Hi, I'd like us to add a 3D-printed octocopter to the range. The flying clubs and college workshops we sell to want something that carries a small camera or sensor and that they can repair themselves. We'd build about sixty a year, to order.

It has to carry 0.5 kg, a box up to 70 mm long and 50 mm wide that gets strapped on, and hover with it for ten minutes. Ready to fly without the payload, keep it under 2.4 kg. With the propellers on it has to fit a 750 mm square shelf in a van. Customers own chargers for ordinary four-cell 14.8 V packs, so run it on those, and make the supply good for a 1.9 kW peak. It should hold position by satellite. One dead motor or speed controller mustn't bring it down, and plugging in the batteries mustn't let anything spin until somebody has armed it at the craft. It'll fly on dry days in full summer sun, off short grass, so leave at least 15 mm under the belly, and it must take a 3 g landing with the payload on. Batteries get changed without tools while it stands on its legs. A broken arm or a dead motor should be a job for hand tools, with no soldering.

Aim for €900 a craft in parts and labour. We've got filament printers with beds up to 350 mm, a laser cutter, a router, a small mill and lathe and an electronics bench. Outside we can call on the usual moulders, sheet metal shops, carbon tube stockists, vacuum formers, circuit board makers and printing bureaus.

# The design

**Eight propellers on a 750 mm shelf**

I start with the loaded craft. If I reach 2.1 kg without payload, it takes off at 2.6 kg and weighs 25.5 N, so each rotor hovers at 3.2 N. A 3 g landing puts about 75 N through the hub.

Eight equal arms look simplest. With 8 inch propellers (203 mm) and 27 mm between tips, the rotors stand 230 mm apart, and a regular ring of them measures at least 758 mm over the blades. That misses the shelf. With the same spacing on a square, four rotors at the corners and four at the middles of the sides, it comes to 2 × 230 + 203 = 663 mm. The price is two arm lengths, 230 and 325 mm. Ten-inch propellers on the same square need 816 mm. Nine-inch ones leave only about 10 mm and lengthen every arm, so I stay with 8 × 4.5 inch.

Each propeller sits directly on a 2212 outrunner of 920 rpm/V. I estimate 7 to 9.5 N of thrust a rotor, still to be tested. Motor torque is 0.0104 N m/A, so 0.104 N m at 10 A and 0.166 N m at 16 A. The motor's own two 3 × 8 × 4 mm bearings carry the shaft, and a circlip under the lower one takes the lift.

Neighbouring rotors turn opposite ways. If one dies and the controller idles the one opposite, the two left in that direction must balance the other four in torque. They then carry 25.5 / 4 = 6.4 N each, just under my lower thrust estimate. That leaves too little for steering, so the controller must keep the opposite rotor lifting; with a corner rotor dead, the hardest case, the four nearest it then carry at best (25.5 / 4 + 25.5 / 8) / 2 = 4.8 N each.

**Two packs instead of one**

In hover a rotor needs 3.2^1.5 / √(2 × 1.2 × 0.0324) ≈ 20.5 W of ideal power. Eight of them at an assumed 45 % overall efficiency draw about 365 W, or 25 A. Two stock packs of 2.7 Ah, used to 80 %, give 5.4 × 0.8 / 25 = 0.17 h.

Peak draw is 8 × 16 = 128 A, or 1.9 kW. One large pack would push all of that through one XT90 plug, which is rated 90 A with 120 A bursts. Two packs in parallel carry 64 A each. A heavy-copper distribution board joins them and feeds each speed controller through its own 25 A fuse, so a shorted branch drops out alone.

**An arm that is also a cable duct**

The frame is 493 mm over the motor cups and our beds are 350 mm, so it has to be split. Separate arms also make a crash a one-piece repair. Carbon tubes would be stiffer, but each needs a clamp and a motor mount. I print cup, tube and root as one piece. The long arm is 294 mm.

The section is a small house 23 mm wide, with 8 mm eaves and a roof at 47°. The roof closes over the hollow without support, where a flat one would be an 18 mm bridge along the tube. Leads run inside. Solid arms would add about 0.25 kg over the eight and use up nearly all of the mass allowance.

Landing governs the long arm, because the legs stand under the corners: 75 / 4 = 19 N at 320 mm. The weakest place outside the clamped root is 68 mm from the centre, where an opening lets the feed plug out. The moment there is 19 × 252 = 4.8 N m. With a second moment of about 4,200 mm⁴ and 10.9 mm to the ridge, that gives 12 MPa with no help from the hub. Printed ASA carries about three times as much. I choose ASA for its resistance to sun and motor heat.

The speed controller is tied into a recess under the arm, whose floor steps up over it to keep the tube closed. A plug at each end avoids soldering in a repair.

**Holding eight roots without crushing them**

Thrust bends every arm upward, and a landing does the same to the long ones, which stretches their undersides. So the 4 mm hub runs out under each arm as a finger, to 138 or 153 mm, and is screwed to it there. Above, a clamp ring lies over all eight roots, and the ends of the roofs can bear on its rim.

Plastic creeps under a tight bolt. Each of the sixteen M3 arm bolts therefore passes through a 21.5 mm aluminium sleeve in a 21.6 mm stack. It squeezes the plastic by 0.1 mm and then bears on metal. The inserts below have heads, so the bolts can't pull them out upward.

Hub, ring, bay, lid and tray are PETG, printed here, and mostly lie in the shade. The €900 decides this split: in-house filament for most pieces, and bureau-printed PA12 only for the canopy and the legs, where curves or thin prongs need it. Moulds make no sense at sixty craft.

**What goes above and below**

The packs lie side by side in a bay under the hub, open at the rear. One strap holds them against foam pads. The arm bolts' brass inserts end only 4 mm above the packs, so an insulating liner is stuck under the hub. Four inserts reach over the bay's side walls, and the liner therefore runs out to within 0.3 mm of these. A plain rectangle would have to stop short of the front wire openings and leave two inserts bare, so a tongue 30 mm wide runs forward between the openings and covers them. The hub's top is 55 mm above the ground and the bay's belly 24 mm, or 21.6 mm under the lapped strap. That leaves no room for a payload below, so it goes on the canopy's flat crown, centred 10 mm ahead of the middle to clear the satellite receiver, with its own strap round canopy and bay.

The flight controller and radios ride on a tray on four silicone balls of 1 N/mm. With about 74 g aboard it swings at √(4000 / 0.074) / 2π = 37 Hz, about a third of the rotors' estimated hovering speed. The compass sits in the bay's nose, away from the heavy leads, under a lid with a stainless screw. The arming button sits in one of the nose's side windows and blocks all eight outputs until pressed.

**Building and mending it**

The hub's inserts and dowels go in first, then the board with its pack sockets. Each arm is built on the bench, set down on the hub and plugged in. Ring, sleeves and bolts follow, then bay, tray, canopy and propellers. Packs slide in last and their plugs stand free behind the canopy.

To change an arm, canopy and tray come off and its plug backs away through 7.4 mm for a 6.1 mm engagement. Its own screws and sleeves come out, the neighbours' bolts are eased, and it slides out. A motor is unplugged and unscrewed from below.

**Against the brief**

- Payload 0.5 kg: static lift is 56 N or more at full throttle, and less under the throttle cap, against 25.5 N by estimate; to be tested. The 70 × 50 mm box fits the flat crown, which is 102 × 61 mm with cut corners: met.
- Ten minutes loaded: 10.4 by calculation; to be tested.
- Under 2.4 kg: 2.1 kg estimated; to be weighed.
- 750 mm shelf: met, 663 mm.
- Four-cell 14.8 V packs: met, with two stock 4S packs and their ordinary balance plugs.
- 1.9 kW peak: packs and plugs meet it by their ratings, with 64 A in each 94 A pack and its 90 A plug, and 16 A in each rotor's plugs, which take 15 A steadily and 30 A at peak. The board is drawn bare, so its copper for 128 A and its fuses still have to be laid out.
- Position hold: equipment fitted; to be tested.
- One dead motor or controller: thrust suffices on paper, with little to spare if the opposite rotor idles or the throttle cap is low; to be tested.
- Nothing spins before arming: met, as the button blocks all eight outputs. It is pressed close to the front propeller, so the transmitter has to start the motors as a second step.
- Summer sun: to be tested, the PETG above all.
- 15 mm under the belly: of the 21.6 mm, the loaded craft's weight takes about 11 / 3 = 3.7 mm, which leaves 18 mm standing. A payload strap lapped like the packs' one takes another 2.4 mm where the two cross, which leaves 15.5 mm; to be measured with the payload on.
- 3 g landing: 12 MPa in the long arms outside their clamped roots. The roots themselves, the hub's fingers and the legs have yet to be calculated. I estimate that the belly sinks up to 11 mm; to be tested.
- Packs without tools: met, as strap and plugs open by hand and the packs slide out at the rear.
- Arm or motor without soldering: met, as spare motors are sold with their plug fitted and spare arms with their inserts set.
- €900: not costed. In-house PETG and ASA, stock packs and the absence of moulds serve it.
- Sixty a year, on our beds: the 350 mm beds suffice, as with their brims the long arm takes 314 mm and the hub 296 mm square. The pace isn't shown: at 13 in-house prints a craft we need 780 a year, and their hours must be added up against our printers' time.

Some weak spots remain. The long arms are springy: full thrust lifts their tips an estimated 4 to 5 mm, and near full throttle the rotors may excite them in twist. A tied-down run must find that speed, and the throttle be capped below it, at some cost in lift. On the long arms only the outer third of each speed controller lies under the propeller, because the leg takes the place further out; its temperature needs testing. The packs have no cut-off, so I set the flight controller to land once the speed controllers' current reports add up to 80 % of the charge, 4.3 Ah, or at 3.4 V a cell, 13.6 V, if that comes first. There is no main fuse between packs and board. Each pack's positive lead needs a fuse. Its rating, above the 128 A that falls to one pack at peak if the other drops out, and its place are to be worked out, as only 12 mm of lead runs from socket to board. A lone pack is good for just 94 A, so the controller also needs a throttle limit for that case. Nothing yet stops a full pack from being plugged in beside an empty one and driving a heavy current into it; a guard or a voltage check beforehand has to be settled too.

The model that follows doesn't have the pack fuses or the board's copper and fuses yet. They hold up its release, and so do the safeguard against unequal packs, the throttle limit for a lone pack, the throttle cap, which waits for the tied-down run, and the controller's set-up for seven rotors, which must be tried on a tether.

design.py (build123d, millimetres) builds the pieces and their assembly, and ends with product, the parts list, where each made piece names the folder of its shop programs. Its other words: bodies: what moves as one, the first standing still; joins: how the copies of a body hold; joints: a tree, each at 0 in the pose drawn; cables: drawn only; order: each copy with the way it comes from, and how far; show: about six seconds of the product at work; in_place: wound, tied or threaded where it sits; yearly: how many are made in a year; spec: the ratings, loads, sizes and flows of such a product; drives: what moves each axis; tools: tool points with their payload; balances: it walks, flies, swims or balances. Part 1 of 2:

FILE: design.py
"""Printed octocopter: eight rotors on a square, gabled arms, vaulted canopy, battery bay and forked legs."""
import math

from build123d import *


# Layout. The nose points to -y. Heights count from the deck, the plane on which the arms lie.
PITCH = 230
DECK = 55
ARM_ANGLES = range(0, 360, 45)
SHORT_ANGLES, LONG_ANGLES = ARM_ANGLES[::2], ARM_ANGLES[1::2]
SHORT_REACH, LONG_REACH = PITCH, PITCH * math.sqrt(2)
GAP_ANGLES = [angle + 22.5 for angle in ARM_ANGLES]
PLAY = 0.3
LEAD_IN, HOLE_LEAD_IN = 0.5, 0.3

# M3 fastenings
M3, M3_CLEAR, M3_SINK = 3, 3.4, 6.8
INSERT_D, INSERT_L, BOSS_D = 4, 4, 8
INSERT_HEAD_D = 6
FLANGE_HEAD, ARM_BOLT_L, SHORT_SCREW_L = 6.9, 25, 8
SLEEVE_BORE, SLEEVE_D, SLEEVE_L, SLEEVE_HOLE = 3.2, 4.5, 21.5, 4.7
SLEEVE_NIP = 0.1  # an arm bolt squeezes the plastic by this much, and then bears on its sleeve
DOWEL_D, DOWEL_L, DOWEL_HOLE = 3, 8, 3.3
TIE_W, TIE_T, TIE_HEAD = 2.5, 1, (4.5, 4.5, 3.5)

# Arms and cups
ARM_W, ARM_EAVE, ARM_APEX, ARM_EDGE_R = 23, 8, 20.5, 2.5
CUP_D, CUP_H, CUP_BORE, CUP_FLOOR, CUP_NECK_R, CUP_EDGE_R = 33, 10, 30, 4, 5, 0.8
MOTOR_CROSS, MOTOR_RELIEF = (16, 19), 8  # the standard 16 x 19 M3 face of 22xx outrunners
CUP_VENT_R, CUP_VENT_D, CUP_VENT_ANGLES = 11.5, 5, (0, 90, 270)
ARM_WALL, ARM_FLOOR, INNER_HOLLOW_W = 2.4, 2.4, 14.6
ROOT_IN, ROOT_OUT, ROOT_H, ROOT_BEVEL = 48, 62, 14, 1.5
BOLT_R, BOLT_SIDE = 55, 7.5
WIRE_SLOT_W, WIRE_SLOT_EAVE, WIRE_MOUTH_W, WIRE_MOUTH_L = 7, 8.5, 12.5, 2
PLUG_WAY_IN, PLUG_WAY_L = 68, 12
SHORT_RECESS_IN, LONG_RECESS_IN = 141, 195  # the speed controller's recess, between finger and cup
RECESS_L, RECESS_W, RECESS_H, RECESS_BEVEL, RECESS_ROOF, LEAD_WINDOW = 64, 14.6, 3.6, 2.4, 2, 11
BRIDGE_STEP = 0.4
FEED_Z, FEED_TWIST, SIGNAL_Z, PHASE_Z = 7, 24, 10.6, 6

# Hub
HUB_T = 4
SHORT_FINGER, LONG_FINGER, FINGER_BEVEL, FINGER_ROOT_R = 138, 153, 2, 5
FINGER_SCREW_R = (129, 144)  # short arms take the first, long arms both
TONGUE_IN, TONGUE_L, TONGUE_H = 54, 12, 2.1
LIP_T, LIP_H, LIP_L, LIP_SIDE, FRONT_LIP_X = 1.5, 2.4, 10, 23, 37
WAY_R, WAY_L, WAY_W = 60, 14, 10
WAY_ANGLES = (GAP_ANGLES[6], GAP_ANGLES[5])  # between the front arms: right, left
FEED_ANGLES = (GAP_ANGLES[1], GAP_ANGLES[2])  # between the rear arms: right, left

# Clamp ring, dampers and tray
RING_T, RING_OPENING, RING_GAP = SLEEVE_L + SLEEVE_NIP - ROOT_H, 44, 0.2
RING_TOP = ROOT_H + RING_T
SEAT_DEPTH = 0.5
DAMPER_PITCH, DAMPER_D, DAMPER_H, DAMPER_WALL, DAMPER_BORE = (100, 42), 12, 7, 0.8, 3
DAMPER_SHOULDER, DAMPER_NECK, DAMPER_WEB, DAMPER_FLANGE_T, DAMPER_ROOM = 8, 6, 1.5, 1.5, 9.5
TRAY_Z, TRAY_T, TRAY_RIM, TRAY_EAR_R = RING_TOP + DAMPER_H, 3, 4, 5
TRAY_SEAT = TRAY_Z + TRAY_T - SEAT_DEPTH

# Canopy: four vaults that cross, each as (turn about z, half width, width of its curved shoulder)
CANOPY_VAULTS = [(0, 65.5, 35), (90, 65, 14), (49, 79.5, 27), (-49, 79.5, 27)]
CANOPY_SPRING, CANOPY_CROWN = 13, 48
CANOPY_WALL, NOTCH_GAP = 1.8, 0.7  # the gap lets the arms flex without loading the shell
CANOPY_SCREWS, SOCKET_NOTCH_W = (119, 71), 79
VENT_X, VENT_Z, VENT_PITCH, VENT_L, VENT_W = 26, 28, 5, 20, 2.5  # rear vents
PAYLOAD_Y = -10  # on the crown, ahead of the satellite receiver

# Battery bay and the lid of its nose
BAY_W, BAY_REAR, BAY_H = 94, 65, 27
NOSE_W, NOSE_Y, FLARE_Y, FLARE_R = 56, -119, -66, 110
WINDOW_Y, WINDOW_Z, WINDOW_L, WINDOW_H, WINDOW_R = -108, -19, 14, 16, 4
BAY_SEAM_H, BAY_SEAM_DEPTH, LID_BEVEL = 3, 0.4, 1
BAY_WALL, BAY_FLOOR, LID_T, LID_END, LID_LIP = 1.8, 2, 2, -64, 2
BAY_BOTTOM, LID_Z = -HUB_T - BAY_H, -HUB_T - LID_T
FLOOR_TOP = BAY_BOTTOM + BAY_FLOOR
BAY_SCREWS, FLANGE_W, FLANGE_EDGE, FLANGE_T = (104, 42), 10, 3, 4
LID_SCREW = (0, -79)  # under the front finger
BULKHEAD_X, BULKHEAD_T, BULKHEAD_END, BULKHEAD_H = 22, 3.2, -101, 18
STOP_Y, STOP_T, STOP_H = -62, 2.4, 17
STRAP_W, STRAP_T, STRAP_LAP, STRAP_SLOT_W = 25, 1.2, 50, 3.5
PAD_SIZE, PAD_T, PAD_SQUEEZE, PAD_CORNER_R, PAD_Z = (36, 10), 3, 1, 2, -20
LINER_SIZE, LINER_T, LINER_CORNER_R, LINER_Y = (BAY_W - 2 * (BAY_WALL + PLAY), 110), 0.5, 4, 7.5
LINER_TONGUE = (30, 14.5)

# Forked leg; its side outline is (x from the cup's centre, z, corner radius)
LEG_FOOT_W, PRONG_T, CROTCH_DEPTH, CROTCH_R = 48, 5, 14, 5
LEG_OUTLINE = [(-17, 0, 0), (-62, 0, 0), (-62, -1, 0), (-22.5, -5.5, 9), (-12.5, -DECK, 6), (0, -DECK, 2.5), (0, -50, 2), (-7.5, -48.5, 5)]
LEG_SCREWS, LEG_SEAT, LEG_PEG_X, PEG_D, PEG_H = (-29, -41), 2.5, -21, 3, 2

# Motor, 2212 outrunner; heights from its mounting face
MOTOR_D, BASE_T, TUBE_D, TUBE_TOP = 28, 4, 10, 20
BEARING_BORE, BEARING_D, BEARING_W = 3, 8, 4
BEARING_Z = (1, TUBE_TOP - BEARING_W)
STATOR_D, STATOR_H, STATOR_Z, STATOR_YOKE, TEETH, TOOTH_W = 22, 12, 7, 13, 12, 1.8
COIL_D, SHOE_D, COIL_END, POLES, AIR_GAP = 19.6, 20, 1.7, 14, 0.3
BELL_BORE, BELL_SKIRT, BELL_ROOF, PROP_SEAT = 26, 5, 21.5, 25
SHAFT_D, SHAFT_END, CLIP_GROOVE, CLIP_T = 2.96, -0.6, 2.3, 0.6
SPIGOT_D, SPIGOT_AF, SPIGOT_H, STUD_D, STUD_TOP = 8, 7, 4, 6, 43
WASHER_T = 1.6

# Propeller 8 x 4.5 inch; blade stations as (radius, chord, thickness)
PROP_PITCH, PROP_HUB_D, PROP_HUB_H, ROOT_TWIST = 114.3, 15, 8, 30
BLADE = [(4.5, 9, 3.6), (14, 12, 3), (26, 18, 2.4), (40, 21, 2), (56, 20, 1.7), (72, 17, 1.4), (86, 13, 1.1), (96, 9, 0.9), (101.5, 4, 0.6)]

# Distribution board and its plugs
BOARD_APOTHEM, BOARD_T, BOARD_Z, BOARD_HOLE = 33.5, 2, 6.3, 3.2
BOARD_TOP = BOARD_Z + BOARD_T
BOARD_SCREW_R, SOCKET_PIN_R, SOCKET_PIN_HOLE = 32, 25.5, 1.9
BOARD_SCREW_ANGLES = [GAP_ANGLES[k] for k in (0, 3, 4, 7)]
FEED_R, FEED_PITCH, FEED_HOLE, EAR_END, EAR_W = 40, 10, 4.4, 44.5, 22
MR30_W, MR30_H, MR30_L, MR30_PITCH = 11.5, 5.2, 9, 3.5  # AMASS MR30-M, whose shroud slips over the socket's nose
MR30_NOSE, MR30_NOSE_W, MR30_NOSE_H, MR30_BODY, MR30_LEGS = 6.1, 10.3, 4, 4, 4.05  # AMASS MR30PW-FB
SOCKET_FACE_R = SOCKET_PIN_R + MR30_LEGS + MR30_BODY
XT90_W, XT90_H, XT90_GRIP, XT90_NOSE, XT90_PITCH = 21, 10.4, 16, 10, 10.9  # AMASS XT90
XT90_BODY, XT90_CUP_D, XT90_CUP_L, MAIN_LEAD_D = 21, 6, 7, 5.2
XT90_RECESS, XT90_RECESS_AT = (4, 11, 0.6), 17.5  # the grip recess in each flat face, so far behind the mouth
PACK_SOCKET_R, KEY_PLAY = 80, 0.2
PICO_PITCH, PICO_H, PICO_GRIP, PICO_NOSE = 1.25, 2.6, 2.5, 3.5  # Molex PicoBlade
OUTPUT_PINS, OUTPUT_SOCKET_Y, OUTPUT_SOCKET_H = 11, -14, 4.2
SHROUD, PLUG_GRIP = 0.6, 0.04  # a socket's wall, and how tight its sprung contacts sit

ESC_SIZE, ESC_EDGE_R, ESC_SOCKET_L = (28, 14, 6), 1.5, 6
ESC_AIR = RECESS_BEVEL - (RECESS_W - ESC_SIZE[1]) / 2 - ESC_EDGE_R * (2 - math.sqrt(2))  # its edges seat on the recess's bevels
ESC_Z = RECESS_H - ESC_AIR - ESC_SIZE[2] / 2
TIE_AT = LEAD_WINDOW + ESC_SIZE[0] / 2
CONTROLLER_SIZE, PORT_Z, PORT_PITCH = (38, 55, 13), 9, 13
GPS_SIZE, GPS_Y = (20, 20, 12), 41
COMPASS_SIZE, COMPASS_AT = (16, 16, 4), (0, -95)
RADIO_SIZE, RADIO_AT = (19, 36, 7), (34, 0)
RECEIVER_SIZE, RECEIVER_AT = (13, 18, 4), (-36, -9)
BUZZER_D, BUZZER_H, BUZZER_AT = 12, 7, (-18, WINDOW_Y)
BUTTON_D, BUTTON_L, BUTTON_THREAD, BUTTON_BUSH, BUTTON_NUT_D, BUTTON_NUT_T = 9.5, 14, 7, 6.5, 11, 2.5
BUTTON_X = BULKHEAD_X - BULKHEAD_T
# two stock packs side by side; the bay takes them up to 45 wide and 23 thick
PACK_SIZE, PACK_X = (43, 135, 21), (22.5, -22.5)
PACK_FRONT = STOP_Y + PAD_T - PAD_SQUEEZE
PACK_REAR = PACK_FRONT + PACK_SIZE[1]
PACK_LEAD_Z, PACK_LEAD_SAG = FLOOR_TOP + 4, 3
BALANCE_Z, BALANCE_SIDE, BALANCE_LEAD_L = FLOOR_TOP + 15, 12, 20
BALANCE_PLUG = (14.8, 7.5, 4.1)  # JST XHP-5

UP = (Align.CENTER, Align.CENTER, Align.MIN)
DOWN = (Align.CENTER, Align.CENTER, Align.MAX)


def polar(radius, angle, side=0):
    """The point at radius along angle, and side to the left of that line."""
    turn = math.radians(angle)
    return radius * math.cos(turn) - side * math.sin(turn), radius * math.sin(turn) + side * math.cos(turn)


def corners(width, length):
    return [(x * width / 2, y * length / 2) for x in (1, -1) for y in (1, -1)]


def reach(angle):
    return SHORT_REACH if angle in SHORT_ANGLES else LONG_REACH


def finger(angle):
    return SHORT_FINGER if angle in SHORT_ANGLES else LONG_FINGER


def recess_in(angle):
    return SHORT_RECESS_IN if angle in SHORT_ANGLES else LONG_RECESS_IN


MOTOR_HOLES = [polar(span / 2, angle + half) for span, angle in zip(MOTOR_CROSS, (45, 135)) for half in (0, 180)]
ARM_BOLTS = [polar(BOLT_R, angle, side) for angle in ARM_ANGLES for side in (BOLT_SIDE, -BOLT_SIDE)]
FINGER_SCREWS = [polar(radius, angle) for radius, angles in zip(FINGER_SCREW_R, (ARM_ANGLES, LONG_ANGLES)) for angle in angles]
BOARD_SCREWS = [polar(BOARD_SCREW_R, angle) for angle in BOARD_SCREW_ANGLES]
FEED_PADS = [polar(FEED_R, angle, side * FEED_PITCH / 2) for angle in FEED_ANGLES for side in (1, -1)]  # plus, minus
SOCKET_KEYS = [Location(polar(PACK_SOCKET_R - XT90_RECESS_AT, angle), angle) for angle in FEED_ANGLES]
DAMPERS = corners(*DAMPER_PITCH)
DOWELS = [(side * BAY_SCREWS[0] / 2, 0) for side in (1, -1)]


def mouths(points, z, down=False):
    """Places for holes that open upward at height z, or downward."""
    return [Location((x, y, z), (180 if down else 0, 0, 0)) for x, y in points]


def led_in_hole(diameter, depth):
    """A hole with a lead-in at its mouth, as a tool to cut with."""
    with BuildPart() as tool:
        Cylinder(diameter / 2, depth, align=DOWN)
        Cone(diameter / 2, diameter / 2 + HOLE_LEAD_IN, HOLE_LEAD_IN, align=DOWN)
    return tool.part


def gable(inset=0, floor=0):
    """The arm's section, a house with a pitched roof, drawn in by inset."""
    slope = math.atan2(ARM_APEX - ARM_EAVE, ARM_W / 2)
    half, apex = ARM_W / 2 - inset, ARM_APEX - inset / math.cos(slope)
    eave = apex - half * math.tan(slope)
    with BuildSketch() as section:
        Polygon((-half, floor), (half, floor), (half, eave), (0, apex), (-half, eave), align=None)
        if inset < ARM_WALL:
            fillet(section.vertices().filter_by(lambda v: v.Y > ARM_EAVE / 2), ARM_EDGE_R - inset)
    return section.sketch


def vault(half, shoulder, inset):
    """One section of the canopy: upright skirts, elliptical shoulders and a flat crown."""
    flat, wide, crown = half - shoulder, half - inset, CANOPY_CROWN - inset
    with BuildSketch() as section:
        with BuildLine():
            Polyline((-wide, CANOPY_SPRING), (-wide, 0), (wide, 0), (wide, CANOPY_SPRING))
            EllipticalCenterArc((flat, CANOPY_SPRING), wide - flat, crown - CANOPY_SPRING, start_angle=0, arc_size=90)
            Line((flat, crown), (-flat, crown))
            EllipticalCenterArc((-flat, CANOPY_SPRING), wide - flat, crown - CANOPY_SPRING, start_angle=90, arc_size=90)
        make_face()
    return section.sketch


def canopy_body(inset=0):
    with BuildPart() as body:
        for k, (turn, half, shoulder) in enumerate(CANOPY_VAULTS):
            section = Plane.XZ.rotated((0, 0, turn)) * vault(half, shoulder, inset)
            extrude(section, amount=PITCH / 2, both=True, mode=Mode.INTERSECT if k else Mode.ADD)
    return body.part


def canopy_plan():
    with BuildSketch() as plan:
        for k, (turn, half, _) in enumerate(CANOPY_VAULTS):
            Rectangle(2 * half, PITCH, rotation=turn, mode=Mode.INTERSECT if k else Mode.ADD)
    return plan.sketch


def bay_plan(inset=0):
    """The bay from above: a narrow nose that flares out to the packs' width."""
    with BuildSketch() as plan:
        with BuildLine():
            RadiusArc((NOSE_W / 2, NOSE_Y), (BAY_W / 2, FLARE_Y), FLARE_R)
            Polyline((BAY_W / 2, FLARE_Y), (BAY_W / 2, BAY_REAR), (-BAY_W / 2, BAY_REAR), (-BAY_W / 2, FLARE_Y))
            RadiusArc((-BAY_W / 2, FLARE_Y), (-NOSE_W / 2, NOSE_Y), FLARE_R)
            Line((-NOSE_W / 2, NOSE_Y), (NOSE_W / 2, NOSE_Y))
        make_face()
        if inset:
            offset(amount=-inset, kind=Kind.INTERSECTION)
    return plan.sketch


def lid_plan(end=LID_END):
    with BuildSketch() as plan:
        add(bay_plan())
        with Locations((0, end)):
            Rectangle(2 * BAY_W, PITCH, align=(Align.CENTER, Align.MIN), mode=Mode.SUBTRACT)
    return plan.sketch


def board_plan():
    """An octagon whose rear is drawn out toward the two pack sockets."""
    corner = BOARD_APOTHEM / math.cos(math.pi / 8)
    ears = [polar(EAR_END, angle, side * EAR_W / 2) for angle in FEED_ANGLES for side in (-1, 1)]
    with BuildSketch() as plan:
        Polygon(polar(corner, GAP_ANGLES[0]), *ears, *[polar(corner, angle) for angle in GAP_ANGLES[3:]], align=None)
    return plan.sketch


def key_face():
    """A key that lies in the grip recess of a pack socket."""
    with BuildSketch() as key:
        Rectangle(XT90_RECESS[0] - 2 * KEY_PLAY, XT90_RECESS[1] - 2 * KEY_PLAY)
    return key.sketch


def plug_face(width, height):
    """A plug's section, keyed by two cut corners at one side."""
    with BuildSketch() as section:
        Rectangle(width, height)
        chamfer(section.vertices().group_by(Axis.X)[0], height / 4)
    return section.sketch


def pico_width(pins):
    return (pins + 1) * PICO_PITCH


# ---------------------------------------------------------------- made pieces

def arm(length, recess, leg):
    """A hollow gabled arm along x, from the hub's axis, with its cup at length."""
    hollow_in = ROOT_OUT + ARM_WALL
    bosses = [*FINGER_SCREW_R, *[length + x for x in LEG_SCREWS]] if leg else FINGER_SCREW_R[:1]
    flank_end = FINGER_SCREW_R[1 if leg else 0]
    with BuildPart() as part:
        # cup with a rounded rim, blended into the arm's sides
        with Locations((length, 0)):
            Cylinder(CUP_D / 2, CUP_H, align=UP)
        fillet(part.edges().group_by(Axis.Z)[-1], CUP_EDGE_R)
        extrude(Plane.YZ.offset(ROOT_OUT) * gable(), amount=length - ROOT_OUT)
        with BuildSketch() as neck:
            with Locations((length, 0)):
                Circle(CUP_D / 2)
                Rectangle(CUP_D, ARM_W, align=(Align.MAX, Align.CENTER))
            fillet(neck.vertices().filter_by(lambda v: abs(abs(v.Y) - ARM_W / 2) < 0.01 and v.X > length - CUP_D / 2), CUP_NECK_R)
        extrude(amount=ARM_EAVE - 1)
        # root block: it lies under the clamp ring, on whose rim the roof's end bears
        with BuildSketch() as root:
            with Locations((ROOT_IN, 0)):
                Rectangle(ROOT_OUT - ROOT_IN, ARM_W, align=(Align.MIN, Align.CENTER))
            chamfer(root.vertices().group_by(Axis.X)[0], ROOT_BEVEL)
        extrude(amount=ROOT_H)
        chamfer(part.faces().sort_by(Axis.X)[0].edges().sort_by(Axis.Z)[-1], LEAD_IN)
        # the hollow carries the leads to the cup
        extrude(Plane.YZ.offset(flank_end) * gable(ARM_WALL, ARM_FLOOR), amount=length - flank_end, mode=Mode.SUBTRACT)
        # over the hub's finger, where the arm is bent most, the flanks are thicker
        with BuildSketch(Plane.YZ.offset(hollow_in)):
            add(gable(ARM_WALL, ARM_FLOOR))
            Rectangle(INNER_HOLLOW_W, 2 * ARM_APEX, mode=Mode.INTERSECT)
        extrude(amount=flank_end - hollow_in, mode=Mode.SUBTRACT)
        with BuildSketch():
            with Locations((length, 0)):
                Circle(CUP_D / 2)
            with Locations((bosses[0], 0)):
                Circle(BOSS_D / 2)
            if leg:
                for inner, outer in (bosses[:2], bosses[2:]):
                    SlotCenterPoint(((inner + outer) / 2, 0), (outer, 0), BOSS_D)
        extrude(amount=CUP_FLOOR)
        with BuildSketch(Plane.XZ.shift_origin((length, 0, 0))) as cup:
            bore, mouth = CUP_BORE / 2, CUP_BORE / 2 + HOLE_LEAD_IN
            Polygon((0, CUP_FLOOR), (bore, CUP_FLOOR), (bore, CUP_H - HOLE_LEAD_IN), (mouth, CUP_H), (mouth, ARM_APEX), (0, ARM_APEX), align=None)
            fillet(cup.vertices().sort_by_distance((bore, CUP_FLOOR, 0))[0], CUP_EDGE_R)
        revolve(axis=Axis((length, 0, 0), (0, 0, 1)), mode=Mode.SUBTRACT)
        # wire slot, open below; a mouth in which the plug backs off its socket, and a way by which it leaves the hollow
        with BuildSketch(Plane.YZ.offset(ROOT_IN)):
            half = WIRE_SLOT_W / 2
            Polygon((-half, 0), (half, 0), (half, WIRE_SLOT_EAVE), (0, WIRE_SLOT_EAVE + half), (-half, WIRE_SLOT_EAVE), align=None)
        extrude(amount=PLUG_WAY_IN + 1 - ROOT_IN, mode=Mode.SUBTRACT)
        with BuildSketch():
            wide, mouth_end = WIRE_MOUTH_W / 2, ROOT_IN + WIRE_MOUTH_L
            right = [(ROOT_IN, -wide), (mouth_end, -wide), (mouth_end + wide - half, -half)]
            Polygon(*right, *[(x, -y) for x, y in reversed(right)], align=None)
        extrude(amount=ROOT_H, mode=Mode.SUBTRACT)
        with BuildSketch():
            with Locations((PLUG_WAY_IN + PLUG_WAY_L / 2, 0)):
                RectangleRounded(PLUG_WAY_L, WIRE_MOUTH_W, 2)
        extrude(amount=ARM_FLOOR, mode=Mode.SUBTRACT)
        # the floor steps up over the speed controller, so that the tube stays closed; a window at each end passes leads and plugs
        with Locations((recess + RECESS_L / 2, 0)):
            Box(RECESS_L, ARM_W - ARM_WALL, RECESS_H + RECESS_ROOF, align=UP)
        with BuildSketch(Plane.YZ.offset(recess)) as seat:
            Rectangle(RECESS_W, RECESS_H, align=(Align.CENTER, Align.MIN))
            chamfer(seat.vertices().group_by(Axis.Y)[-1], RECESS_BEVEL)
        extrude(amount=RECESS_L, mode=Mode.SUBTRACT)
        with BuildSketch():
            with Locations((recess + RECESS_L / 2, 0)):
                with GridLocations(RECESS_L - LEAD_WINDOW, 1, 2, 1):
                    Rectangle(LEAD_WINDOW, RECESS_W)
            with Locations((recess + TIE_AT, 0)):
                with GridLocations(1, ESC_SIZE[1] + TIE_T + PLAY, 1, 2):
                    Rectangle(TIE_W + 2 * PLAY, TIE_T + 2 * PLAY)
        extrude(amount=RECESS_H + RECESS_ROOF, mode=Mode.SUBTRACT)
        # a shallow groove between the tie's slots lets the roof be bridged in straight beads
        with Locations((recess + TIE_AT, 0)):
            Box(TIE_W + 2 * PLAY, RECESS_W, RECESS_H + BRIDGE_STEP, align=UP, mode=Mode.SUBTRACT)
        # holes for the motor and its cooling air, the inserts, the sleeves and the leg's peg
        with BuildSketch():
            with Locations((length, 0)):
                Circle(MOTOR_RELIEF / 2)
                with Locations(*MOTOR_HOLES):
                    Circle(M3_CLEAR / 2)
                with Locations(*[polar(CUP_VENT_R, angle) for angle in CUP_VENT_ANGLES]):
                    Circle(CUP_VENT_D / 2)
        extrude(amount=CUP_FLOOR, mode=Mode.SUBTRACT)
        with Locations(*mouths([(x, 0) for x in bosses], 0, down=True)):
            add(led_in_hole(INSERT_D, CUP_FLOOR), mode=Mode.SUBTRACT)
        with Locations(*mouths([(BOLT_R, BOLT_SIDE), (BOLT_R, -BOLT_SIDE)], ROOT_H)):
            add(led_in_hole(SLEEVE_HOLE, ROOT_H), mode=Mode.SUBTRACT)
        if leg:
            with Locations(*mouths([(length + LEG_PEG_X, 0)], 0, down=True)):
                add(led_in_hole(PEG_D + 2 * PLAY, PEG_H + LEAD_IN), mode=Mode.SUBTRACT)
    return part.part


def make_short_arm():
    return arm(SHORT_REACH, SHORT_RECESS_IN, leg=False)


def make_long_arm():
    return arm(LONG_REACH, LONG_RECESS_IN, leg=True)


def make_leg():
    """Two splayed prongs with turned-out toes, on a saddle that runs in along the arm."""
    splay = (LEG_FOOT_W - ARM_W) / 2 / DECK
    crotch, foot = ARM_W / 2 + splay * CROTCH_DEPTH - PRONG_T, LEG_FOOT_W / 2 - PRONG_T
    with BuildPart() as part:
        with BuildSketch(Plane.XZ) as side:
            Polygon(*[(x, z) for x, z, _ in LEG_OUTLINE], align=None)
            for x, z, radius in LEG_OUTLINE:
                if radius:
                    fillet(side.vertices().sort_by_distance((x, z, 0))[0], radius)
        extrude(amount=LEG_FOOT_W, both=True)
        with BuildSketch(Plane.YZ) as front:
            right = [(crotch, -CROTCH_DEPTH), (foot, -DECK), (LEG_FOOT_W / 2, -DECK), (ARM_W / 2, 0)]
            Polygon(*right, *[(-y, z) for y, z in reversed(right)], align=None)
            fillet(front.vertices().group_by(Axis.Y)[1], CROTCH_R)
        extrude(amount=PITCH, both=True, mode=Mode.INTERSECT)
        # peg and screw seats
        with Locations((LEG_PEG_X, 0)):
            Cylinder(PEG_D / 2, PEG_H, align=UP)
        chamfer(part.edges().group_by(Axis.Z)[-1], LEAD_IN)
        with Locations(*[(x, 0, -LEG_SEAT) for x in LEG_SCREWS]):
            Cylinder(M3_SINK / 2, CROTCH_DEPTH, align=DOWN, mode=Mode.SUBTRACT)
            Cone(M3_SINK / 2, M3_CLEAR / 2, (M3_SINK - M3_CLEAR) / 2, align=UP, mode=Mode.SUBTRACT)
            Cylinder(M3_CLEAR / 2, LEG_SEAT, align=UP, mode=Mode.SUBTRACT)
    return part.part


def make_hub():
    """The floor of the body, with a finger under each arm."""
    side_lip, front_lip = (half - CANOPY_WALL - PLAY - LIP_T / 2 for _, half, _ in CANOPY_VAULTS[:2])
    with BuildPart() as part:
        with BuildSketch(Plane.XY.offset(-HUB_T)):
            add(canopy_plan())
            for angle in ARM_ANGLES[:4]:
                Rectangle(2 * finger(angle), ARM_W, rotation=angle)
            # out and back again rounds the fingers' roots
            offset(amount=FINGER_ROOT_R)
            offset(amount=-FINGER_ROOT_R)
        extrude(amount=HUB_T)
        chamfer([e for e in part.edges().group_by(Axis.Z)[0] if e.center().length > -NOSE_Y], FINGER_BEVEL)
        # lips that centre the canopy
        with BuildSketch():
            with Locations(*corners(2 * side_lip, 2 * LIP_SIDE)):
                Rectangle(LIP_T, LIP_L)
            with Locations((FRONT_LIP_X, -front_lip), (-FRONT_LIP_X, -front_lip)):
                Rectangle(LIP_L, LIP_T)
        extrude(amount=LIP_H)
        chamfer(part.edges().group_by(Axis.Z)[-1], LEAD_IN)
        # a tongue in each arm's wire slot guides its root
        with BuildSketch():
            with PolarLocations(TONGUE_IN + TONGUE_L / 2, len(ARM_ANGLES)):
                RectangleRounded(TONGUE_L, WIRE_SLOT_W - 2 * PLAY, 2)
        extrude(amount=TONGUE_H)
        chamfer(part.edges(Select.LAST).group_by(Axis.Z)[-1], LEAD_IN)
        # a key for each pack socket
        with BuildSketch():
            with Locations(*SOCKET_KEYS):
                add(key_face())
        extrude(amount=XT90_RECESS[2])
        # bosses for the board, and inserts for it, the arms and the bay
        with Locations(*BOARD_SCREWS):
            Cylinder(BOSS_D / 2, BOARD_Z, align=UP)
        with Locations(*mouths(BOARD_SCREWS, BOARD_Z)):
            add(led_in_hole(INSERT_D, INSERT_L + 1), mode=Mode.SUBTRACT)
        with Locations(*mouths(ARM_BOLTS, -HUB_T, down=True)):
            CounterSinkHole(INSERT_D / 2, INSERT_HEAD_D / 2, depth=HUB_T, counter_sink_angle=90)
        with Locations(*mouths(corners(*BAY_SCREWS), -HUB_T, down=True)):
            add(led_in_hole(INSERT_D, HUB_T), mode=Mode.SUBTRACT)
        with Locations(*mouths(DOWELS, -HUB_T, down=True)):
            add(led_in_hole(DOWEL_HOLE, HUB_T), mode=Mode.SUBTRACT)
        # ways for the signal leads and the air from the nose, with bevelled rims
        with BuildSketch():
            with Locations(*[Location(polar(WAY_R, angle), angle) for angle in WAY_ANGLES]):
                SlotOverall(WAY_L, WAY_W)
        extrude(amount=-HUB_T, mode=Mode.SUBTRACT)
        chamfer(part.edges(Select.LAST).filter_by(Plane.XY), LEAD_IN)
        # screw seats
        with Locations(*mouths(FINGER_SCREWS + corners(*CANOPY_SCREWS), -HUB_T, down=True)):
            CounterSinkHole(M3_CLEAR / 2, M3_SINK / 2, depth=HUB_T, counter_sink_angle=90)
    return part.part


def make_clamp_ring():
    """The upper hub plate, which takes the arms' thrust as a ring; the board's plugs and fuses are reached through it"""
    with BuildPart() as part:
        with BuildSketch() as plan:
            RegularPolygon(ROOT_OUT - RING_GAP, 8, major_radius=False, rotation=22.5)
            RegularPolygon(RING_OPENING, 8, major_radius=False, rotation=22.5, mode=Mode.SUBTRACT)
            fillet(plan.vertices(), 5)
        extrude(amount=RING_T)
        chamfer(part.edges().filter_by(Plane.XY), LEAD_IN)
        # a block holds each pack socket down on the hub, and a key takes the plug's push and pull
        with BuildSketch():
            with Locations(*SOCKET_KEYS):
                with Locations((XT90_RECESS[0] / 2 - KEY_PLAY, 0)):
                    Rectangle(2 * XT90_RECESS[0], XT90_RECESS[1] - 2 * KEY_PLAY, align=(Align.MAX, Align.CENTER))
        extrude(amount=XT90_H - ROOT_H)
        with BuildSketch(Plane.XY.offset(XT90_H - ROOT_H)):
            with Locations(*SOCKET_KEYS):
                add(key_face())
        extrude(amount=-XT90_RECESS[2])
        with Locations(*mouths(ARM_BOLTS, RING_T)):
            add(led_in_hole(SLEEVE_HOLE, RING_T), mode=Mode.SUBTRACT)
        # each damper is buttoned through a web
        with Locations(*mouths(DAMPERS, 0, down=True)):
            CounterBoreHole(DAMPER_NECK / 2, DAMPER_ROOM / 2, RING_T - DAMPER_WEB, depth=RING_T)
    return part.part


def make_tray():
    """Floating plate that carries the flight controller and the three radio units, and lifts out with them"""
    units = [(CONTROLLER_SIZE, (0, 0)), (GPS_SIZE, (0, GPS_Y)), (RADIO_SIZE, RADIO_AT), (RECEIVER_SIZE, RECEIVER_AT)]
    with BuildPart() as part:
        with BuildSketch():
            RectangleRounded(DAMPER_PITCH[0] + 2 * TRAY_EAR_R, DAMPER_PITCH[1] + 2 * TRAY_EAR_R, TRAY_EAR_R)
            for size, at in units[:2]:
                with Locations(at):
                    RectangleRounded(size[0] + TRAY_RIM, size[1] + TRAY_RIM, 2)
            with Locations(*DAMPERS):
                Circle(DAMPER_NECK / 2, mode=Mode.SUBTRACT)
            RectangleRounded(CONTROLLER_SIZE[0] / 2, CONTROLLER_SIZE[1] / 2, 4, mode=Mode.SUBTRACT)
        extrude(amount=TRAY_T)
        with BuildSketch(Plane.XY.offset(TRAY_T)):
            for size, at in units:
                with Locations(at):
                    Rectangle(size[0] + 2 * PLAY, size[1] + 2 * PLAY)
        extrude(amount=-SEAT_DEPTH, mode=Mode.SUBTRACT)
        # the corners are thinned to the dampers' grooves
        with Locations(*[(x, y, DAMPER_WEB) for x, y in DAMPERS]):
            Box(2 * TRAY_EAR_R, 2 * TRAY_EAR_R, TRAY_T, align=UP, mode=Mode.SUBTRACT)
    return part.part


def make_canopy():
    """A shell with a flat crown and cut corners."""
    with BuildPart() as part:
        add(canopy_body())
        add(canopy_body(CANOPY_WALL), mode=Mode.SUBTRACT)
        # screw bosses on the side walls
        with BuildSketch():
            for x, y in corners(*CANOPY_SCREWS):
                with Locations((x, y)):
                    Circle(BOSS_D / 2)
                with Locations((x + math.copysign(2.5, x), y)):
                    Rectangle(5, BOSS_D)
        extrude(amount=2 * INSERT_L)
        with Locations(*mouths(corners(*CANOPY_SCREWS), 0, down=True)):
            add(led_in_hole(INSERT_D, INSERT_L + 2), mode=Mode.SUBTRACT)
        # the skirt comes down between the arms
        for angle in ARM_ANGLES:
            extrude(Plane.YZ.rotated((0, 0, angle)).offset(BOLT_R) * gable(-NOTCH_GAP), amount=CUP_D, mode=Mode.SUBTRACT)
        # the rear skirt clears the pack sockets, so the canopy seats one way round only
        with Locations((0, BOLT_R)):
            Box(SOCKET_NOTCH_W, CUP_D, XT90_H + NOTCH_GAP, align=(Align.CENTER, Align.MIN, Align.MIN), mode=Mode.SUBTRACT)
        # air leaves at the rear
        with BuildSketch(Plane.XZ.offset(-BOLT_R)):
            with Locations((0, VENT_Z)):
                with GridLocations(2 * VENT_X, VENT_PITCH, 2, 3):
                    SlotOverall(VENT_L, VENT_W)
        extrude(amount=-VENT_L, mode=Mode.SUBTRACT)
    return part.part


def make_bay():
    """A trough under the hub, with compass, buzzer and safety button in its nose."""
    side, inner = BAY_W / 2, BAY_W / 2 - BAY_WALL
    with BuildPart() as part:
        extrude(Plane.XY.offset(BAY_BOTTOM) * bay_plan(), amount=BAY_H)
        chamfer(part.edges().group_by(Axis.Z)[0], LEAD_IN)
        # it is open at the rear, where the packs slide in
        with BuildSketch(Plane.XY.offset(FLOOR_TOP)):
            add(bay_plan(BAY_WALL))
            with Locations((0, BAY_REAR)):
                Rectangle(2 * inner, 4 * BAY_WALL)
        extrude(amount=BAY_H, mode=Mode.SUBTRACT)
        chamfer(part.faces().sort_by(Axis.Y)[-1].edges().filter_by(lambda e: abs(e.center().X) < inner + 0.1 and e.center().Z > FLOOR_TOP - 0.1), LEAD_IN)
        extrude(Plane.XY.offset(LID_Z) * lid_plan(LID_END + PLAY), amount=LID_T, mode=Mode.SUBTRACT)
        # a fine seam runs along each side, just above the belly
        with BuildSketch(Plane.XZ.offset(-BAY_REAR)):
            with Locations(*[(x, BAY_BOTTOM + BAY_SEAM_H) for x in (side, -side)]):
                RegularPolygon(BAY_SEAM_DEPTH, 4)
        extrude(amount=BAY_REAR - FLARE_Y, mode=Mode.SUBTRACT)
        # a low wall stops the packs, and their strap goes through the floor ahead of it
        with Locations((0, STOP_Y, FLOOR_TOP)):
            Box(2 * inner, STOP_T, STOP_H, align=(Align.CENTER, Align.MAX, Align.MIN))
        with Locations((0, STOP_Y - STOP_T, BAY_BOTTOM)):
            Box(STRAP_W + 1, STRAP_SLOT_W, BAY_FLOOR, align=(Align.CENTER, Align.MAX, Align.MIN), mode=Mode.SUBTRACT)
        # rims for the buzzer and the compass
        with BuildSketch(Plane.XY.offset(FLOOR_TOP)):
            for grow, mode in ((PLAY + LIP_T, Mode.ADD), (PLAY, Mode.SUBTRACT)):
                with Locations(BUZZER_AT):
                    Circle(BUZZER_D / 2 + grow, mode=mode)
                with Locations(COMPASS_AT):
                    Rectangle(COMPASS_SIZE[0] + 2 * grow, COMPASS_SIZE[1] + 2 * grow, mode=mode)
        extrude(amount=1)
        # a post for the lid's screw
        with Locations((*LID_SCREW, FLOOR_TOP)):
            Cylinder(BOSS_D / 2, LID_Z - LID_LIP - FLOOR_TOP, align=UP)
        with Locations(*mouths([LID_SCREW], LID_Z - LID_LIP)):
            add(led_in_hole(INSERT_D, INSERT_L + 2), mode=Mode.SUBTRACT)
        # a bulkhead holds the safety button's cap flush in the right window
        with Locations((BULKHEAD_X, NOSE_Y + 1, FLOOR_TOP)):
            Box(BULKHEAD_T, BULKHEAD_END - NOSE_Y - 1, BULKHEAD_H, align=(Align.MAX, Align.MIN, Align.MIN))
        with BuildSketch(Plane.YZ.offset(BULKHEAD_X)):
            with Locations((WINDOW_Y, WINDOW_Z)):
                Circle(BUTTON_THREAD / 2 + PLAY)
        extrude(amount=-BULKHEAD_T, mode=Mode.SUBTRACT)
        # flanges under the hub, sloped below
        with BuildSketch(Plane.XZ):
            edge = side + FLANGE_W
            Polygon((side, -HUB_T), (side, -HUB_T - FLANGE_EDGE - FLANGE_W), (edge, -HUB_T - FLANGE_EDGE), (edge, -HUB_T), align=None)
            mirror(about=Plane.YZ)
        extrude(amount=(BAY_SCREWS[1] + FLANGE_W) / 2, both=True)
        with Locations(*mouths(corners(*BAY_SCREWS), -HUB_T - FLANGE_T, down=True)):
            CounterSinkHole(M3_CLEAR / 2, M3_SINK / 2, depth=FLANGE_T, counter_sink_angle=90)
            Cylinder(M3_SINK / 2, FLANGE_W, align=UP, mode=Mode.SUBTRACT)
        with Locations(*mouths(DOWELS, -HUB_T)):
            add(led_in_hole(DOWEL_D + 2 * PLAY, DOWEL_L - HUB_T + PLAY), mode=Mode.SUBTRACT)
        # a window in each side of the nose lets in cooling air
        with BuildSketch(Plane.YZ.offset(NOSE_W / 2 - BAY_WALL)) as window:
            with Locations((WINDOW_Y, WINDOW_Z)):
                Rectangle(WINDOW_L, WINDOW_H)
            fillet(window.vertices().group_by(Axis.X)[-1], WINDOW_R)
        right = extrude(amount=FLANGE_W, mode=Mode.SUBTRACT)
        mirror(right, about=Plane.YZ, mode=Mode.SUBTRACT)
    return part.part


def make_lid():
    """The nose's roof, with a bevelled rim."""
    with BuildPart() as part:
        extrude(lid_plan(), amount=LID_T)
        chamfer(part.edges().group_by(Axis.Z)[-1].filter_by(lambda e: e.center().Y < FLARE_Y - 1), LID_BEVEL)
        # a lip that centres it, and a boss for its screw
        with BuildSketch():
            add(bay_plan(BAY_WALL + PLAY))
            add(bay_plan(2 * BAY_WALL + PLAY), mode=Mode.SUBTRACT)
            add(lid_plan(FLARE_Y - LIP_L), mode=Mode.INTERSECT)
            with Locations(LID_SCREW):
                Circle(BOSS_D / 2)
        extrude(amount=-LID_LIP)
        chamfer(part.edges().group_by(Axis.Z)[0], LEAD_IN)
        with Locations(*mouths([LID_SCREW], LID_T)):
            CounterSinkHole(M3_CLEAR / 2, M3_SINK / 2, counter_sink_angle=90)
    return part.part


def make_battery_pad():
    """Strip of soft foam, squeezed by a third, that cushions a pack's front end"""
    with BuildPart() as part:
        with BuildSketch():
            RectangleRounded(*PAD_SIZE, PAD_CORNER_R)
        extrude(amount=PAD_T)
    return part.part


def make_pack_liner():
    """Insulating sheet between the packs and the arm bolts' inserts"""
    with BuildPart() as part:
        with BuildSketch():
            RectangleRounded(*LINER_SIZE, LINER_CORNER_R)
            # a tongue between the hub's two ways covers the front arm's inserts
            with Locations((0, -LINER_SIZE[1] / 2)):
                RectangleRounded(LINER_TONGUE[0], 2 * LINER_TONGUE[1], LINER_CORNER_R)
        extrude(amount=LINER_T)
    return part.part


def make_distribution_board():
    """Bare board"""
    with BuildPart() as part:
        with BuildSketch():
            add(board_plan())
            with Locations(*BOARD_SCREWS):
                Circle(BOARD_HOLE / 2, mode=Mode.SUBTRACT)
            with Locations(*FEED_PADS):
                Circle(FEED_HOLE / 2, mode=Mode.SUBTRACT)
            with Locations(*[polar(SOCKET_PIN_R, angle, k * MR30_PITCH) for angle in ARM_ANGLES for k in (-1, 0, 1)]):
                Circle(SOCKET_PIN_HOLE / 2, mode=Mode.SUBTRACT)
        extrude(amount=BOARD_T)
    return part.part


# ---------------------------------------------------------------- the bought motor and its propeller

def make_motor_base():
    with BuildPart() as part:
        with BuildSketch():
            Circle(MOTOR_D / 2)
            with Locations(*[polar(MOTOR_D / 2 + 1, angle) for angle in (0, 90, 270)]):
                Circle(4.5, mode=Mode.SUBTRACT)
            with Locations(*MOTOR_HOLES):
                Circle(M3 / 2, mode=Mode.SUBTRACT)
        extrude(amount=BASE_T)
        Cylinder(TUBE_D / 2, TUBE_TOP, align=UP)
        Cylinder(BEARING_D / 2 - 0.7, TUBE_TOP, align=UP, mode=Mode.SUBTRACT)
        Cylinder(BEARING_D / 2, BEARING_Z[0] + BEARING_W, align=UP, mode=Mode.SUBTRACT)
        with Locations((0, 0, BEARING_Z[1])):
            Cylinder(BEARING_D / 2, BEARING_W, align=UP, mode=Mode.SUBTRACT)
    return part.part


def make_motor_stator():
    with BuildPart() as part:
        with BuildSketch(Plane.XY.offset(STATOR_Z)):
            Circle(STATOR_D / 2)
            Circle(SHOE_D / 2, mode=Mode.SUBTRACT)
            with PolarLocations(STATOR_D / 2, TEETH, start_angle=180 / TEETH):
                Rectangle(3, 1.4, mode=Mode.SUBTRACT)
            with PolarLocations((STATOR_YOKE + COIL_D) / 4, TEETH):
                Rectangle((COIL_D - STATOR_YOKE) / 2 + 1, TOOTH_W)
            Circle(STATOR_YOKE / 2)
            Circle(TUBE_D / 2, mode=Mode.SUBTRACT)
        extrude(amount=STATOR_H)
    return part.part


def make_motor_winding():
    with BuildPart() as part:
        with BuildSketch(Plane.XY.offset(STATOR_Z - COIL_END)):
            Circle(COIL_D / 2)
            Circle(STATOR_YOKE / 2, mode=Mode.SUBTRACT)
            with PolarLocations(COIL_D / 2, TEETH, start_angle=180 / TEETH):
                Rectangle(5, 0.6, mode=Mode.SUBTRACT)
        extrude(amount=STATOR_H + 2 * COIL_END)
        with BuildSketch(Plane.XY.offset(STATOR_Z)):
            with PolarLocations((STATOR_YOKE + COIL_D) / 4, TEETH):
                Rectangle((COIL_D - STATOR_YOKE) / 2 + 1, TOOTH_W)
        extrude(amount=STATOR_H, mode=Mode.SUBTRACT)
    return part.part


def make_motor_bearing():
    with BuildPart() as part:
        Cylinder(BEARING_D / 2, BEARING_W, align=UP)
        Cylinder(BEARING_BORE / 2, BEARING_W, align=UP, mode=Mode.SUBTRACT)
    return part.part


def make_motor_bell():
    with BuildPart() as part:
        with BuildSketch(Plane.XZ):
            Polygon((BELL_BORE / 2, BELL_SKIRT), (MOTOR_D / 2, BELL_SKIRT), (MOTOR_D / 2, BELL_ROOF + 1), (PROP_HUB_D / 2, PROP_SEAT - 0.5), (PROP_HUB_D / 2, PROP_SEAT),
                    (STUD_D / 2, PROP_SEAT), (STUD_D / 2, STUD_TOP - LEAD_IN), (STUD_D / 2 - LEAD_IN, STUD_TOP), (0, STUD_TOP), (0, PROP_SEAT), (SHAFT_D / 2, PROP_SEAT),
                    (SHAFT_D / 2, TUBE_TOP + 0.05), (2.2, TUBE_TOP + 0.05), (3.5, BELL_ROOF), (BELL_BORE / 2, BELL_ROOF), align=None)
        revolve(axis=Axis.Z)
        with BuildSketch(Plane.XY.offset(PROP_SEAT)):
            Circle(SPIGOT_D / 2)
            Rectangle(SPIGOT_D, SPIGOT_AF, mode=Mode.INTERSECT)
        extrude(amount=SPIGOT_H)
        with BuildSketch(Plane.XY.offset(BELL_ROOF)):
            with PolarLocations((PROP_HUB_D + BELL_BORE) / 4, 6):
                SlotOverall(7, 4, rotation=90)
        extrude(amount=PROP_SEAT - BELL_ROOF, mode=Mode.SUBTRACT)
    return part.part


def make_motor_magnets():
    with BuildPart() as part:
        with BuildSketch(Plane.XY.offset(STATOR_Z)):
            Circle(BELL_BORE / 2)
            Circle(STATOR_D / 2 + AIR_GAP, mode=Mode.SUBTRACT)
            with PolarLocations(STATOR_D / 2, POLES):
                Rectangle(3.2, 1, mode=Mode.SUBTRACT)
        extrude(amount=STATOR_H)
    return part.part


def make_motor_shaft():
    with BuildPart() as part:
        with Locations((0, 0, SHAFT_END)):
            Cylinder(SHAFT_D / 2, PROP_SEAT - SHAFT_END, align=UP)
        with BuildSketch(Plane.XY.offset(BEARING_Z[0])):
            Circle(SHAFT_D)
            Circle(CLIP_GROOVE / 2, mode=Mode.SUBTRACT)
        extrude(amount=-CLIP_T - 0.05, mode=Mode.SUBTRACT)
    return part.part


def make_motor_circlip():
    with BuildPart() as part:
        with BuildSketch(Plane.XY.offset(BEARING_Z[0] - 0.05)):
            Circle(2.8)
            Circle(CLIP_GROOVE / 2, mode=Mode.SUBTRACT)
            Rectangle(3, 1.9, align=(Align.MIN, Align.CENTER), mode=Mode.SUBTRACT)
        extrude(amount=-CLIP_T)
    return part.part


def aerofoil(radius, chord, thickness, hand):
    """A cambered blade section, set to the propeller's pitch; hand 1 turns anticlockwise."""
    twist = min(math.degrees(math.atan(PROP_PITCH / (2 * math.pi * radius))), ROOT_TWIST)
    upper = [(0.4, 0), (0.33, 0.42), (0.1, 0.7), (-0.25, 0.5), (-0.6, 0.08)]
    lower = [(0.4, 0), (0.33, -0.25), (0.1, -0.3), (-0.25, -0.15), (-0.6, -0.08)]
    back, belly = ([Vector(radius, hand * u * chord, v * thickness).rotate(Axis.X, hand * twist) for u, v in side] for side in (upper, lower))
    with BuildLine() as section:
        Spline(*back)
        Line(back[-1], belly[-1])
        Spline(*reversed(belly))
    return Face(section.wire())


def propeller(hand):
    with BuildPart() as part:
        blade = loft([aerofoil(*station, hand) for station in BLADE])
        add(blade.rotate(Axis.Z, 180))
        Cylinder(PROP_HUB_D / 2, PROP_HUB_H)
        Cylinder(STUD_D / 2 + 0.1, PROP_HUB_H, mode=Mode.SUBTRACT)
        with BuildSketch(Plane.XY.offset(-PROP_HUB_H / 2)):
            Circle(SPIGOT_D / 2 + 0.05)
            Rectangle(PROP_HUB_D, SPIGOT_AF + 0.1, mode=Mode.INTERSECT)
        extrude(amount=SPIGOT_H + LEAD_IN, mode=Mode.SUBTRACT)
    return part.part


def make_propeller_cw():
    return propeller(-1)


def make_propeller_ccw():
    return propeller(1)


# ---------------------------------------------------------------- bought electrics, as outlines with their sockets

def plug(width, height, grip, nose, shroud=SHROUD):
    """A keyed plug along x: its nose lies in the socket, on the -x side."""
    with BuildPart() as part:
        extrude(Plane.YZ * plug_face(width, height), amount=grip)
        extrude(Plane.YZ * plug_face(width - 2 * shroud + PLUG_GRIP, height - 2 * shroud + PLUG_GRIP), amount=-nose)
    return part.part


def make_mr30_plug():
    """Along x: its shroud is open at x = 0 and slips over the socket's nose."""
    with BuildPart() as part:
        extrude(Plane.YZ * plug_face(MR30_W, MR30_H), amount=MR30_L)
        extrude(Plane.YZ * plug_face(MR30_NOSE_W - PLUG_GRIP, MR30_NOSE_H - PLUG_GRIP), amount=MR30_NOSE, mode=Mode.SUBTRACT)
    return part.part


def make_pack_plug():
    return plug(XT90_W, XT90_H, XT90_GRIP, XT90_NOSE)


def make_pack_socket():
    """Its mouth is at x = 0; two sleeved solder cups stand out behind."""
    with BuildPart() as part:
        extrude(Plane.YZ * plug_face(XT90_W, XT90_H), amount=-XT90_BODY)
        extrude(Plane.YZ * plug_face(XT90_W - 2 * SHROUD, XT90_H - 2 * SHROUD), amount=-XT90_NOSE, mode=Mode.SUBTRACT)
        with Locations(*[(-XT90_RECESS_AT, 0, side * (XT90_H - XT90_RECESS[2]) / 2) for side in (1, -1)]):
            Box(*XT90_RECESS, mode=Mode.SUBTRACT)
        with BuildSketch(Plane.YZ.offset(-XT90_BODY)):
            with GridLocations(XT90_PITCH, 1, 2, 1):
                Circle(XT90_CUP_D / 2)
        extrude(amount=-XT90_CUP_L)
    return part.part


def make_balance_plug():
    with BuildPart() as part:
        Box(*BALANCE_PLUG, align=(Align.CENTER, Align.MIN, Align.CENTER))
    return part.part


def make_signal_plug():
    return plug(pico_width(6) + SHROUD, PICO_H + SHROUD, PICO_GRIP, PICO_NOSE, SHROUD / 2)


def make_output_plug():
    return plug(pico_width(OUTPUT_PINS) + SHROUD, PICO_H + SHROUD, PICO_GRIP, PICO_NOSE, SHROUD / 2)


def make_esc_socket():
    """Body and nose along x; three bent legs reach back to the board."""
    with BuildPart() as part:
        Box(MR30_BODY, MR30_W, MR30_H, align=(Align.MAX, Align.CENTER, Align.CENTER))
        extrude(Plane.YZ * plug_face(MR30_NOSE_W, MR30_NOSE_H), amount=MR30_NOSE)
        with Locations(*[(-MR30_BODY - MR30_LEGS, k * MR30_PITCH, 0) for k in (-1, 0, 1)]):
            Cylinder(0.8, MR30_LEGS, rotation=(0, 90, 0), align=UP)
            Cylinder(0.8, MR30_H / 2 + BOARD_T + 1, align=DOWN)
            Box(1.8, 1.8, 1.8)
    return part.part


def make_output_socket():
    with BuildPart() as part:
        Box(OUTPUT_SOCKET_H, pico_width(OUTPUT_PINS) + 2, PICO_H + 2 * SHROUD, align=(Align.MAX, Align.CENTER, Align.CENTER))
        extrude(Plane.YZ * plug_face(pico_width(OUTPUT_PINS), PICO_H), amount=-PICO_NOSE, mode=Mode.SUBTRACT)
    return part.part


def make_speed_controller():
    """Sleeved board with the motor's socket at its outer end."""
    length, width, height = ESC_SIZE
    with BuildPart() as part:
        with BuildSketch(Plane.YZ):
            RectangleRounded(width, height, ESC_EDGE_R)
        extrude(amount=length)
        extrude(Plane.YZ.offset(length) * plug_face(MR30_W, MR30_H), amount=ESC_SOCKET_L)
        extrude(Plane.YZ.offset(length + ESC_SOCKET_L) * plug_face(MR30_NOSE_W, MR30_NOSE_H), amount=MR30_NOSE)
    return part.part


# The flight controller's ports as (x, y, way they face): compass, safety button with buzzer, telemetry, receiver, satellite receiver
SIGNAL_PORTS = [(PORT_PITCH, -CONTROLLER_SIZE[1] / 2, 270), (-PORT_PITCH, -CONTROLLER_SIZE[1] / 2, 270), (CONTROLLER_SIZE[0] / 2, 0, 0),
                *[(-CONTROLLER_SIZE[0] / 2, y, 180) for y in (-PORT_PITCH, PORT_PITCH)]]
OUTPUT_PORT = (0, -CONTROLLER_SIZE[1] / 2, 270)


def make_flight_controller():
    with BuildPart() as part:
        Box(*CONTROLLER_SIZE, align=UP)
        chamfer(part.edges().group_by(Axis.Z)[-1], 1)
        for pins, ports in ((6, SIGNAL_PORTS), (OUTPUT_PINS, [OUTPUT_PORT])):
            for x, y, way in ports:
                mouth = Plane((x, y, PORT_Z), x_dir=(*polar(1, way + 90), 0), z_dir=(*polar(1, way), 0))
                extrude(mouth * plug_face(pico_width(pins), PICO_H), amount=-PICO_NOSE, mode=Mode.SUBTRACT)
    return part.part


def cased_unit(size):
    with BuildPart() as part:
        Box(*size, align=UP)
        fillet(part.edges().filter_by(Axis.Z), 1.5)
    return part.part


def make_satellite_receiver():
    return cased_unit(GPS_SIZE)


def make_compass():
    return cased_unit(COMPASS_SIZE)


def make_telemetry_radio():
    return cased_unit(RADIO_SIZE)


def make_receiver():
    return cased_unit(RECEIVER_SIZE)


def make_pack():
    with BuildPart() as part:
        Box(*PACK_SIZE, align=(Align.CENTER, Align.MIN, Align.MIN))
        fillet(part.edges().filter_by(Axis.Y), 3)
    return part.part


def make_buzzer():
    with BuildPart() as part:
        Cylinder(BUZZER_D / 2, BUZZER_H, align=UP)
        with Locations((0, 0, BUZZER_H)):
            Hole(1, depth=1)
    return part.part

def make_safety_button():
    """Its shoulder lies on z = 0; the lugs are at the far end of the body."""
    with BuildPart() as part:
        Cylinder(BUTTON_D / 2, BUTTON_L - 4, align=DOWN)
        Box(6, 0.6, BUTTON_L, align=DOWN)
        Cylinder(BUTTON_THREAD / 2, BUTTON_BUSH, align=UP)
        Cylinder(2.5, BUTTON_BUSH + 4, align=UP)
    return part.part


def make_button_nut():
    return bush(BUTTON_THREAD, BUTTON_NUT_D, BUTTON_NUT_T)


# ---------------------------------------------------------------- bought hardware

def make_damper():
    """A hollow ball with a grooved neck at each end; its lower shoulder lies on z = 0."""
    half, bore, neck, shoulder = DAMPER_H / 2, DAMPER_BORE / 2, DAMPER_NECK / 2, DAMPER_SHOULDER / 2
    groove, end = half + DAMPER_WEB, half + DAMPER_WEB + DAMPER_FLANGE_T
    with BuildPart() as part:
        with BuildSketch(Plane.XZ.shift_origin((0, 0, half))):
            with BuildLine():
                upper = [(shoulder, half), (neck, half), (neck, groove), (shoulder, groove), (shoulder - LEAD_IN, end), (bore, end)]
                Polyline(*upper, *[(r, -z) for r, z in reversed(upper)])
                belly = ThreePointArc((shoulder, -half), (DAMPER_D / 2, 0), (shoulder, half))
            make_face()
            with Locations((DAMPER_D / 2 - belly.radius, 0)):
                Circle(belly.radius - DAMPER_WALL, mode=Mode.SUBTRACT)
        revolve(axis=Axis.Z)
    return part.part


def make_cable_tie():
    """Drawn tight round a speed controller and the roof of its recess."""
    width, height = ESC_SIZE[1], ESC_SIZE[2] + ESC_AIR + RECESS_ROOF
    with BuildPart() as part:
        with BuildSketch(Plane.YZ):
            RectangleRounded(width + 2 * TIE_T, height + 2 * TIE_T, TIE_T)
            Rectangle(width, height, mode=Mode.SUBTRACT)
        extrude(amount=TIE_W / 2, both=True)
        with Locations((0, 0, -height / 2)):
            Box(*TIE_HEAD, align=DOWN)
    return part.part


def make_pack_strap():
    """Drawn lengthwise round both packs, their stop and the bay's floor; its ends lap under the belly."""
    front, top = STOP_Y - STOP_T, FLOOR_TOP + PACK_SIZE[2]
    with BuildPart() as part:
        with BuildSketch(Plane.YZ):
            held = Polygon((front, BAY_BOTTOM), (BAY_REAR, BAY_BOTTOM), (PACK_REAR, FLOOR_TOP), (PACK_REAR, top), (PACK_FRONT, top), (front, FLOOR_TOP + STOP_H), align=None)
            offset(amount=STRAP_T)
            add(held, mode=Mode.SUBTRACT)
            with Locations((BAY_REAR, BAY_BOTTOM)):
                Rectangle(STRAP_LAP, 2 * STRAP_T, align=(Align.MAX, Align.MAX))
        extrude(amount=STRAP_W / 2, both=True)
    return part.part


def make_arm_insert():
    with BuildPart() as part:
        Cylinder(INSERT_D / 2, INSERT_L, align=DOWN)
        Cone(INSERT_D / 2, INSERT_HEAD_D / 2, (INSERT_HEAD_D - INSERT_D) / 2, align=DOWN)
        Hole(M3 / 2)
    return part.part


def countersunk_screw(length):
    with BuildPart() as part:
        Cylinder(M3 / 2, length, align=DOWN)
        Cone(M3 / 2, 3.36, 1.86, align=DOWN)
        with BuildSketch():
            RegularPolygon(1, 6, major_radius=False)
        extrude(amount=-1.1, mode=Mode.SUBTRACT)
    return part.part


def button_screw(length, flange=0):
    with BuildPart() as part:
        with BuildSketch(Plane.XZ):
            with BuildLine():
                Polyline((1.15, 1.65), (0, 1.65), (0, -length), (M3 / 2, -length), (M3 / 2, 0), (2.85, 0), (2.85, 0.25))
                RadiusArc((2.85, 0.25), (1.15, 1.65), -3)
            make_face()
        revolve(axis=Axis.Z)
        if flange:
            Cylinder(flange / 2, 0.6, align=UP)
        with BuildSketch(Plane.XY.offset(1.65)):
            RegularPolygon(1, 6, major_radius=False)
        extrude(amount=-1.04, mode=Mode.SUBTRACT)
    return part.part


def lock_nut(thread, across, hexagon, height):
    with BuildPart() as part:
        with BuildSketch():
            RegularPolygon(across / 2, 6, major_radius=False)
        extrude(amount=hexagon)
        with Locations((0, 0, hexagon)):
            Cone(0.47 * across, 0.4 * across, height - hexagon, align=UP)
        Hole(thread / 2)
    return part.part


def bush(bore, outside, length, align=UP):
    with BuildPart() as part:
        Cylinder(outside / 2, length, align=align)
        if bore:
            Hole(bore / 2)
    return part.part


# ---------------------------------------------------------------- places

def on_deck(x=0, y=0, z=0, turn=0):
    return Location((x, y, DECK + z), (0, 0, turn))


def from_below(x, y, z):
    return Location((x, y, DECK + z), (180, 0, 0))


def on_arm(angle, radius=0, z=0):
    return on_deck(*polar(radius, angle), z, angle)


def on_motor(angle, z=0):
    return on_arm(angle, reach(angle), CUP_FLOOR + z)


PORT_LEVEL = TRAY_SEAT + PORT_Z
SOCKET_LEVEL = BOARD_TOP + MR30_H / 2
PACK_PLUG_LEVEL = XT90_H / 2
TIE_LEVEL = ESC_Z + (ESC_AIR + RECESS_ROOF) / 2
MOTOR_PLUG_AT = LEAD_WINDOW + ESC_SIZE[0] + ESC_SOCKET_L
BALANCE_PLUGS = [(x + math.copysign(BALANCE_SIDE, x), PACK_REAR + BALANCE_LEAD_L, BALANCE_Z) for x in PACK_X]
LEG_SCREW_PLACES = [polar(LONG_REACH + x, angle) for angle in LONG_ANGLES for x in LEG_SCREWS]

if __name__ == "__main__":
    short_arm, long_arm, leg, pad = make_short_arm(), make_long_arm(), make_leg(), make_battery_pad()
    base, stator, winding, bearing = make_motor_base(), make_motor_stator(), make_motor_winding(), make_motor_bearing()
    bell, magnets, shaft, circlip = make_motor_bell(), make_motor_magnets(), make_motor_shaft(), make_motor_circlip()
    propeller_cw, propeller_ccw = make_propeller_cw(), make_propeller_ccw()
    esc, esc_socket, mr30_plug, cable_tie = make_speed_controller(), make_esc_socket(), make_mr30_plug(), make_cable_tie()
    pack, pack_plug, pack_socket, balance_plug = make_pack(), make_pack_plug(), make_pack_socket(), make_balance_plug()
    signal_plug, output_plug, damper, arm_insert = make_signal_plug(), make_output_plug(), make_damper(), make_arm_insert()
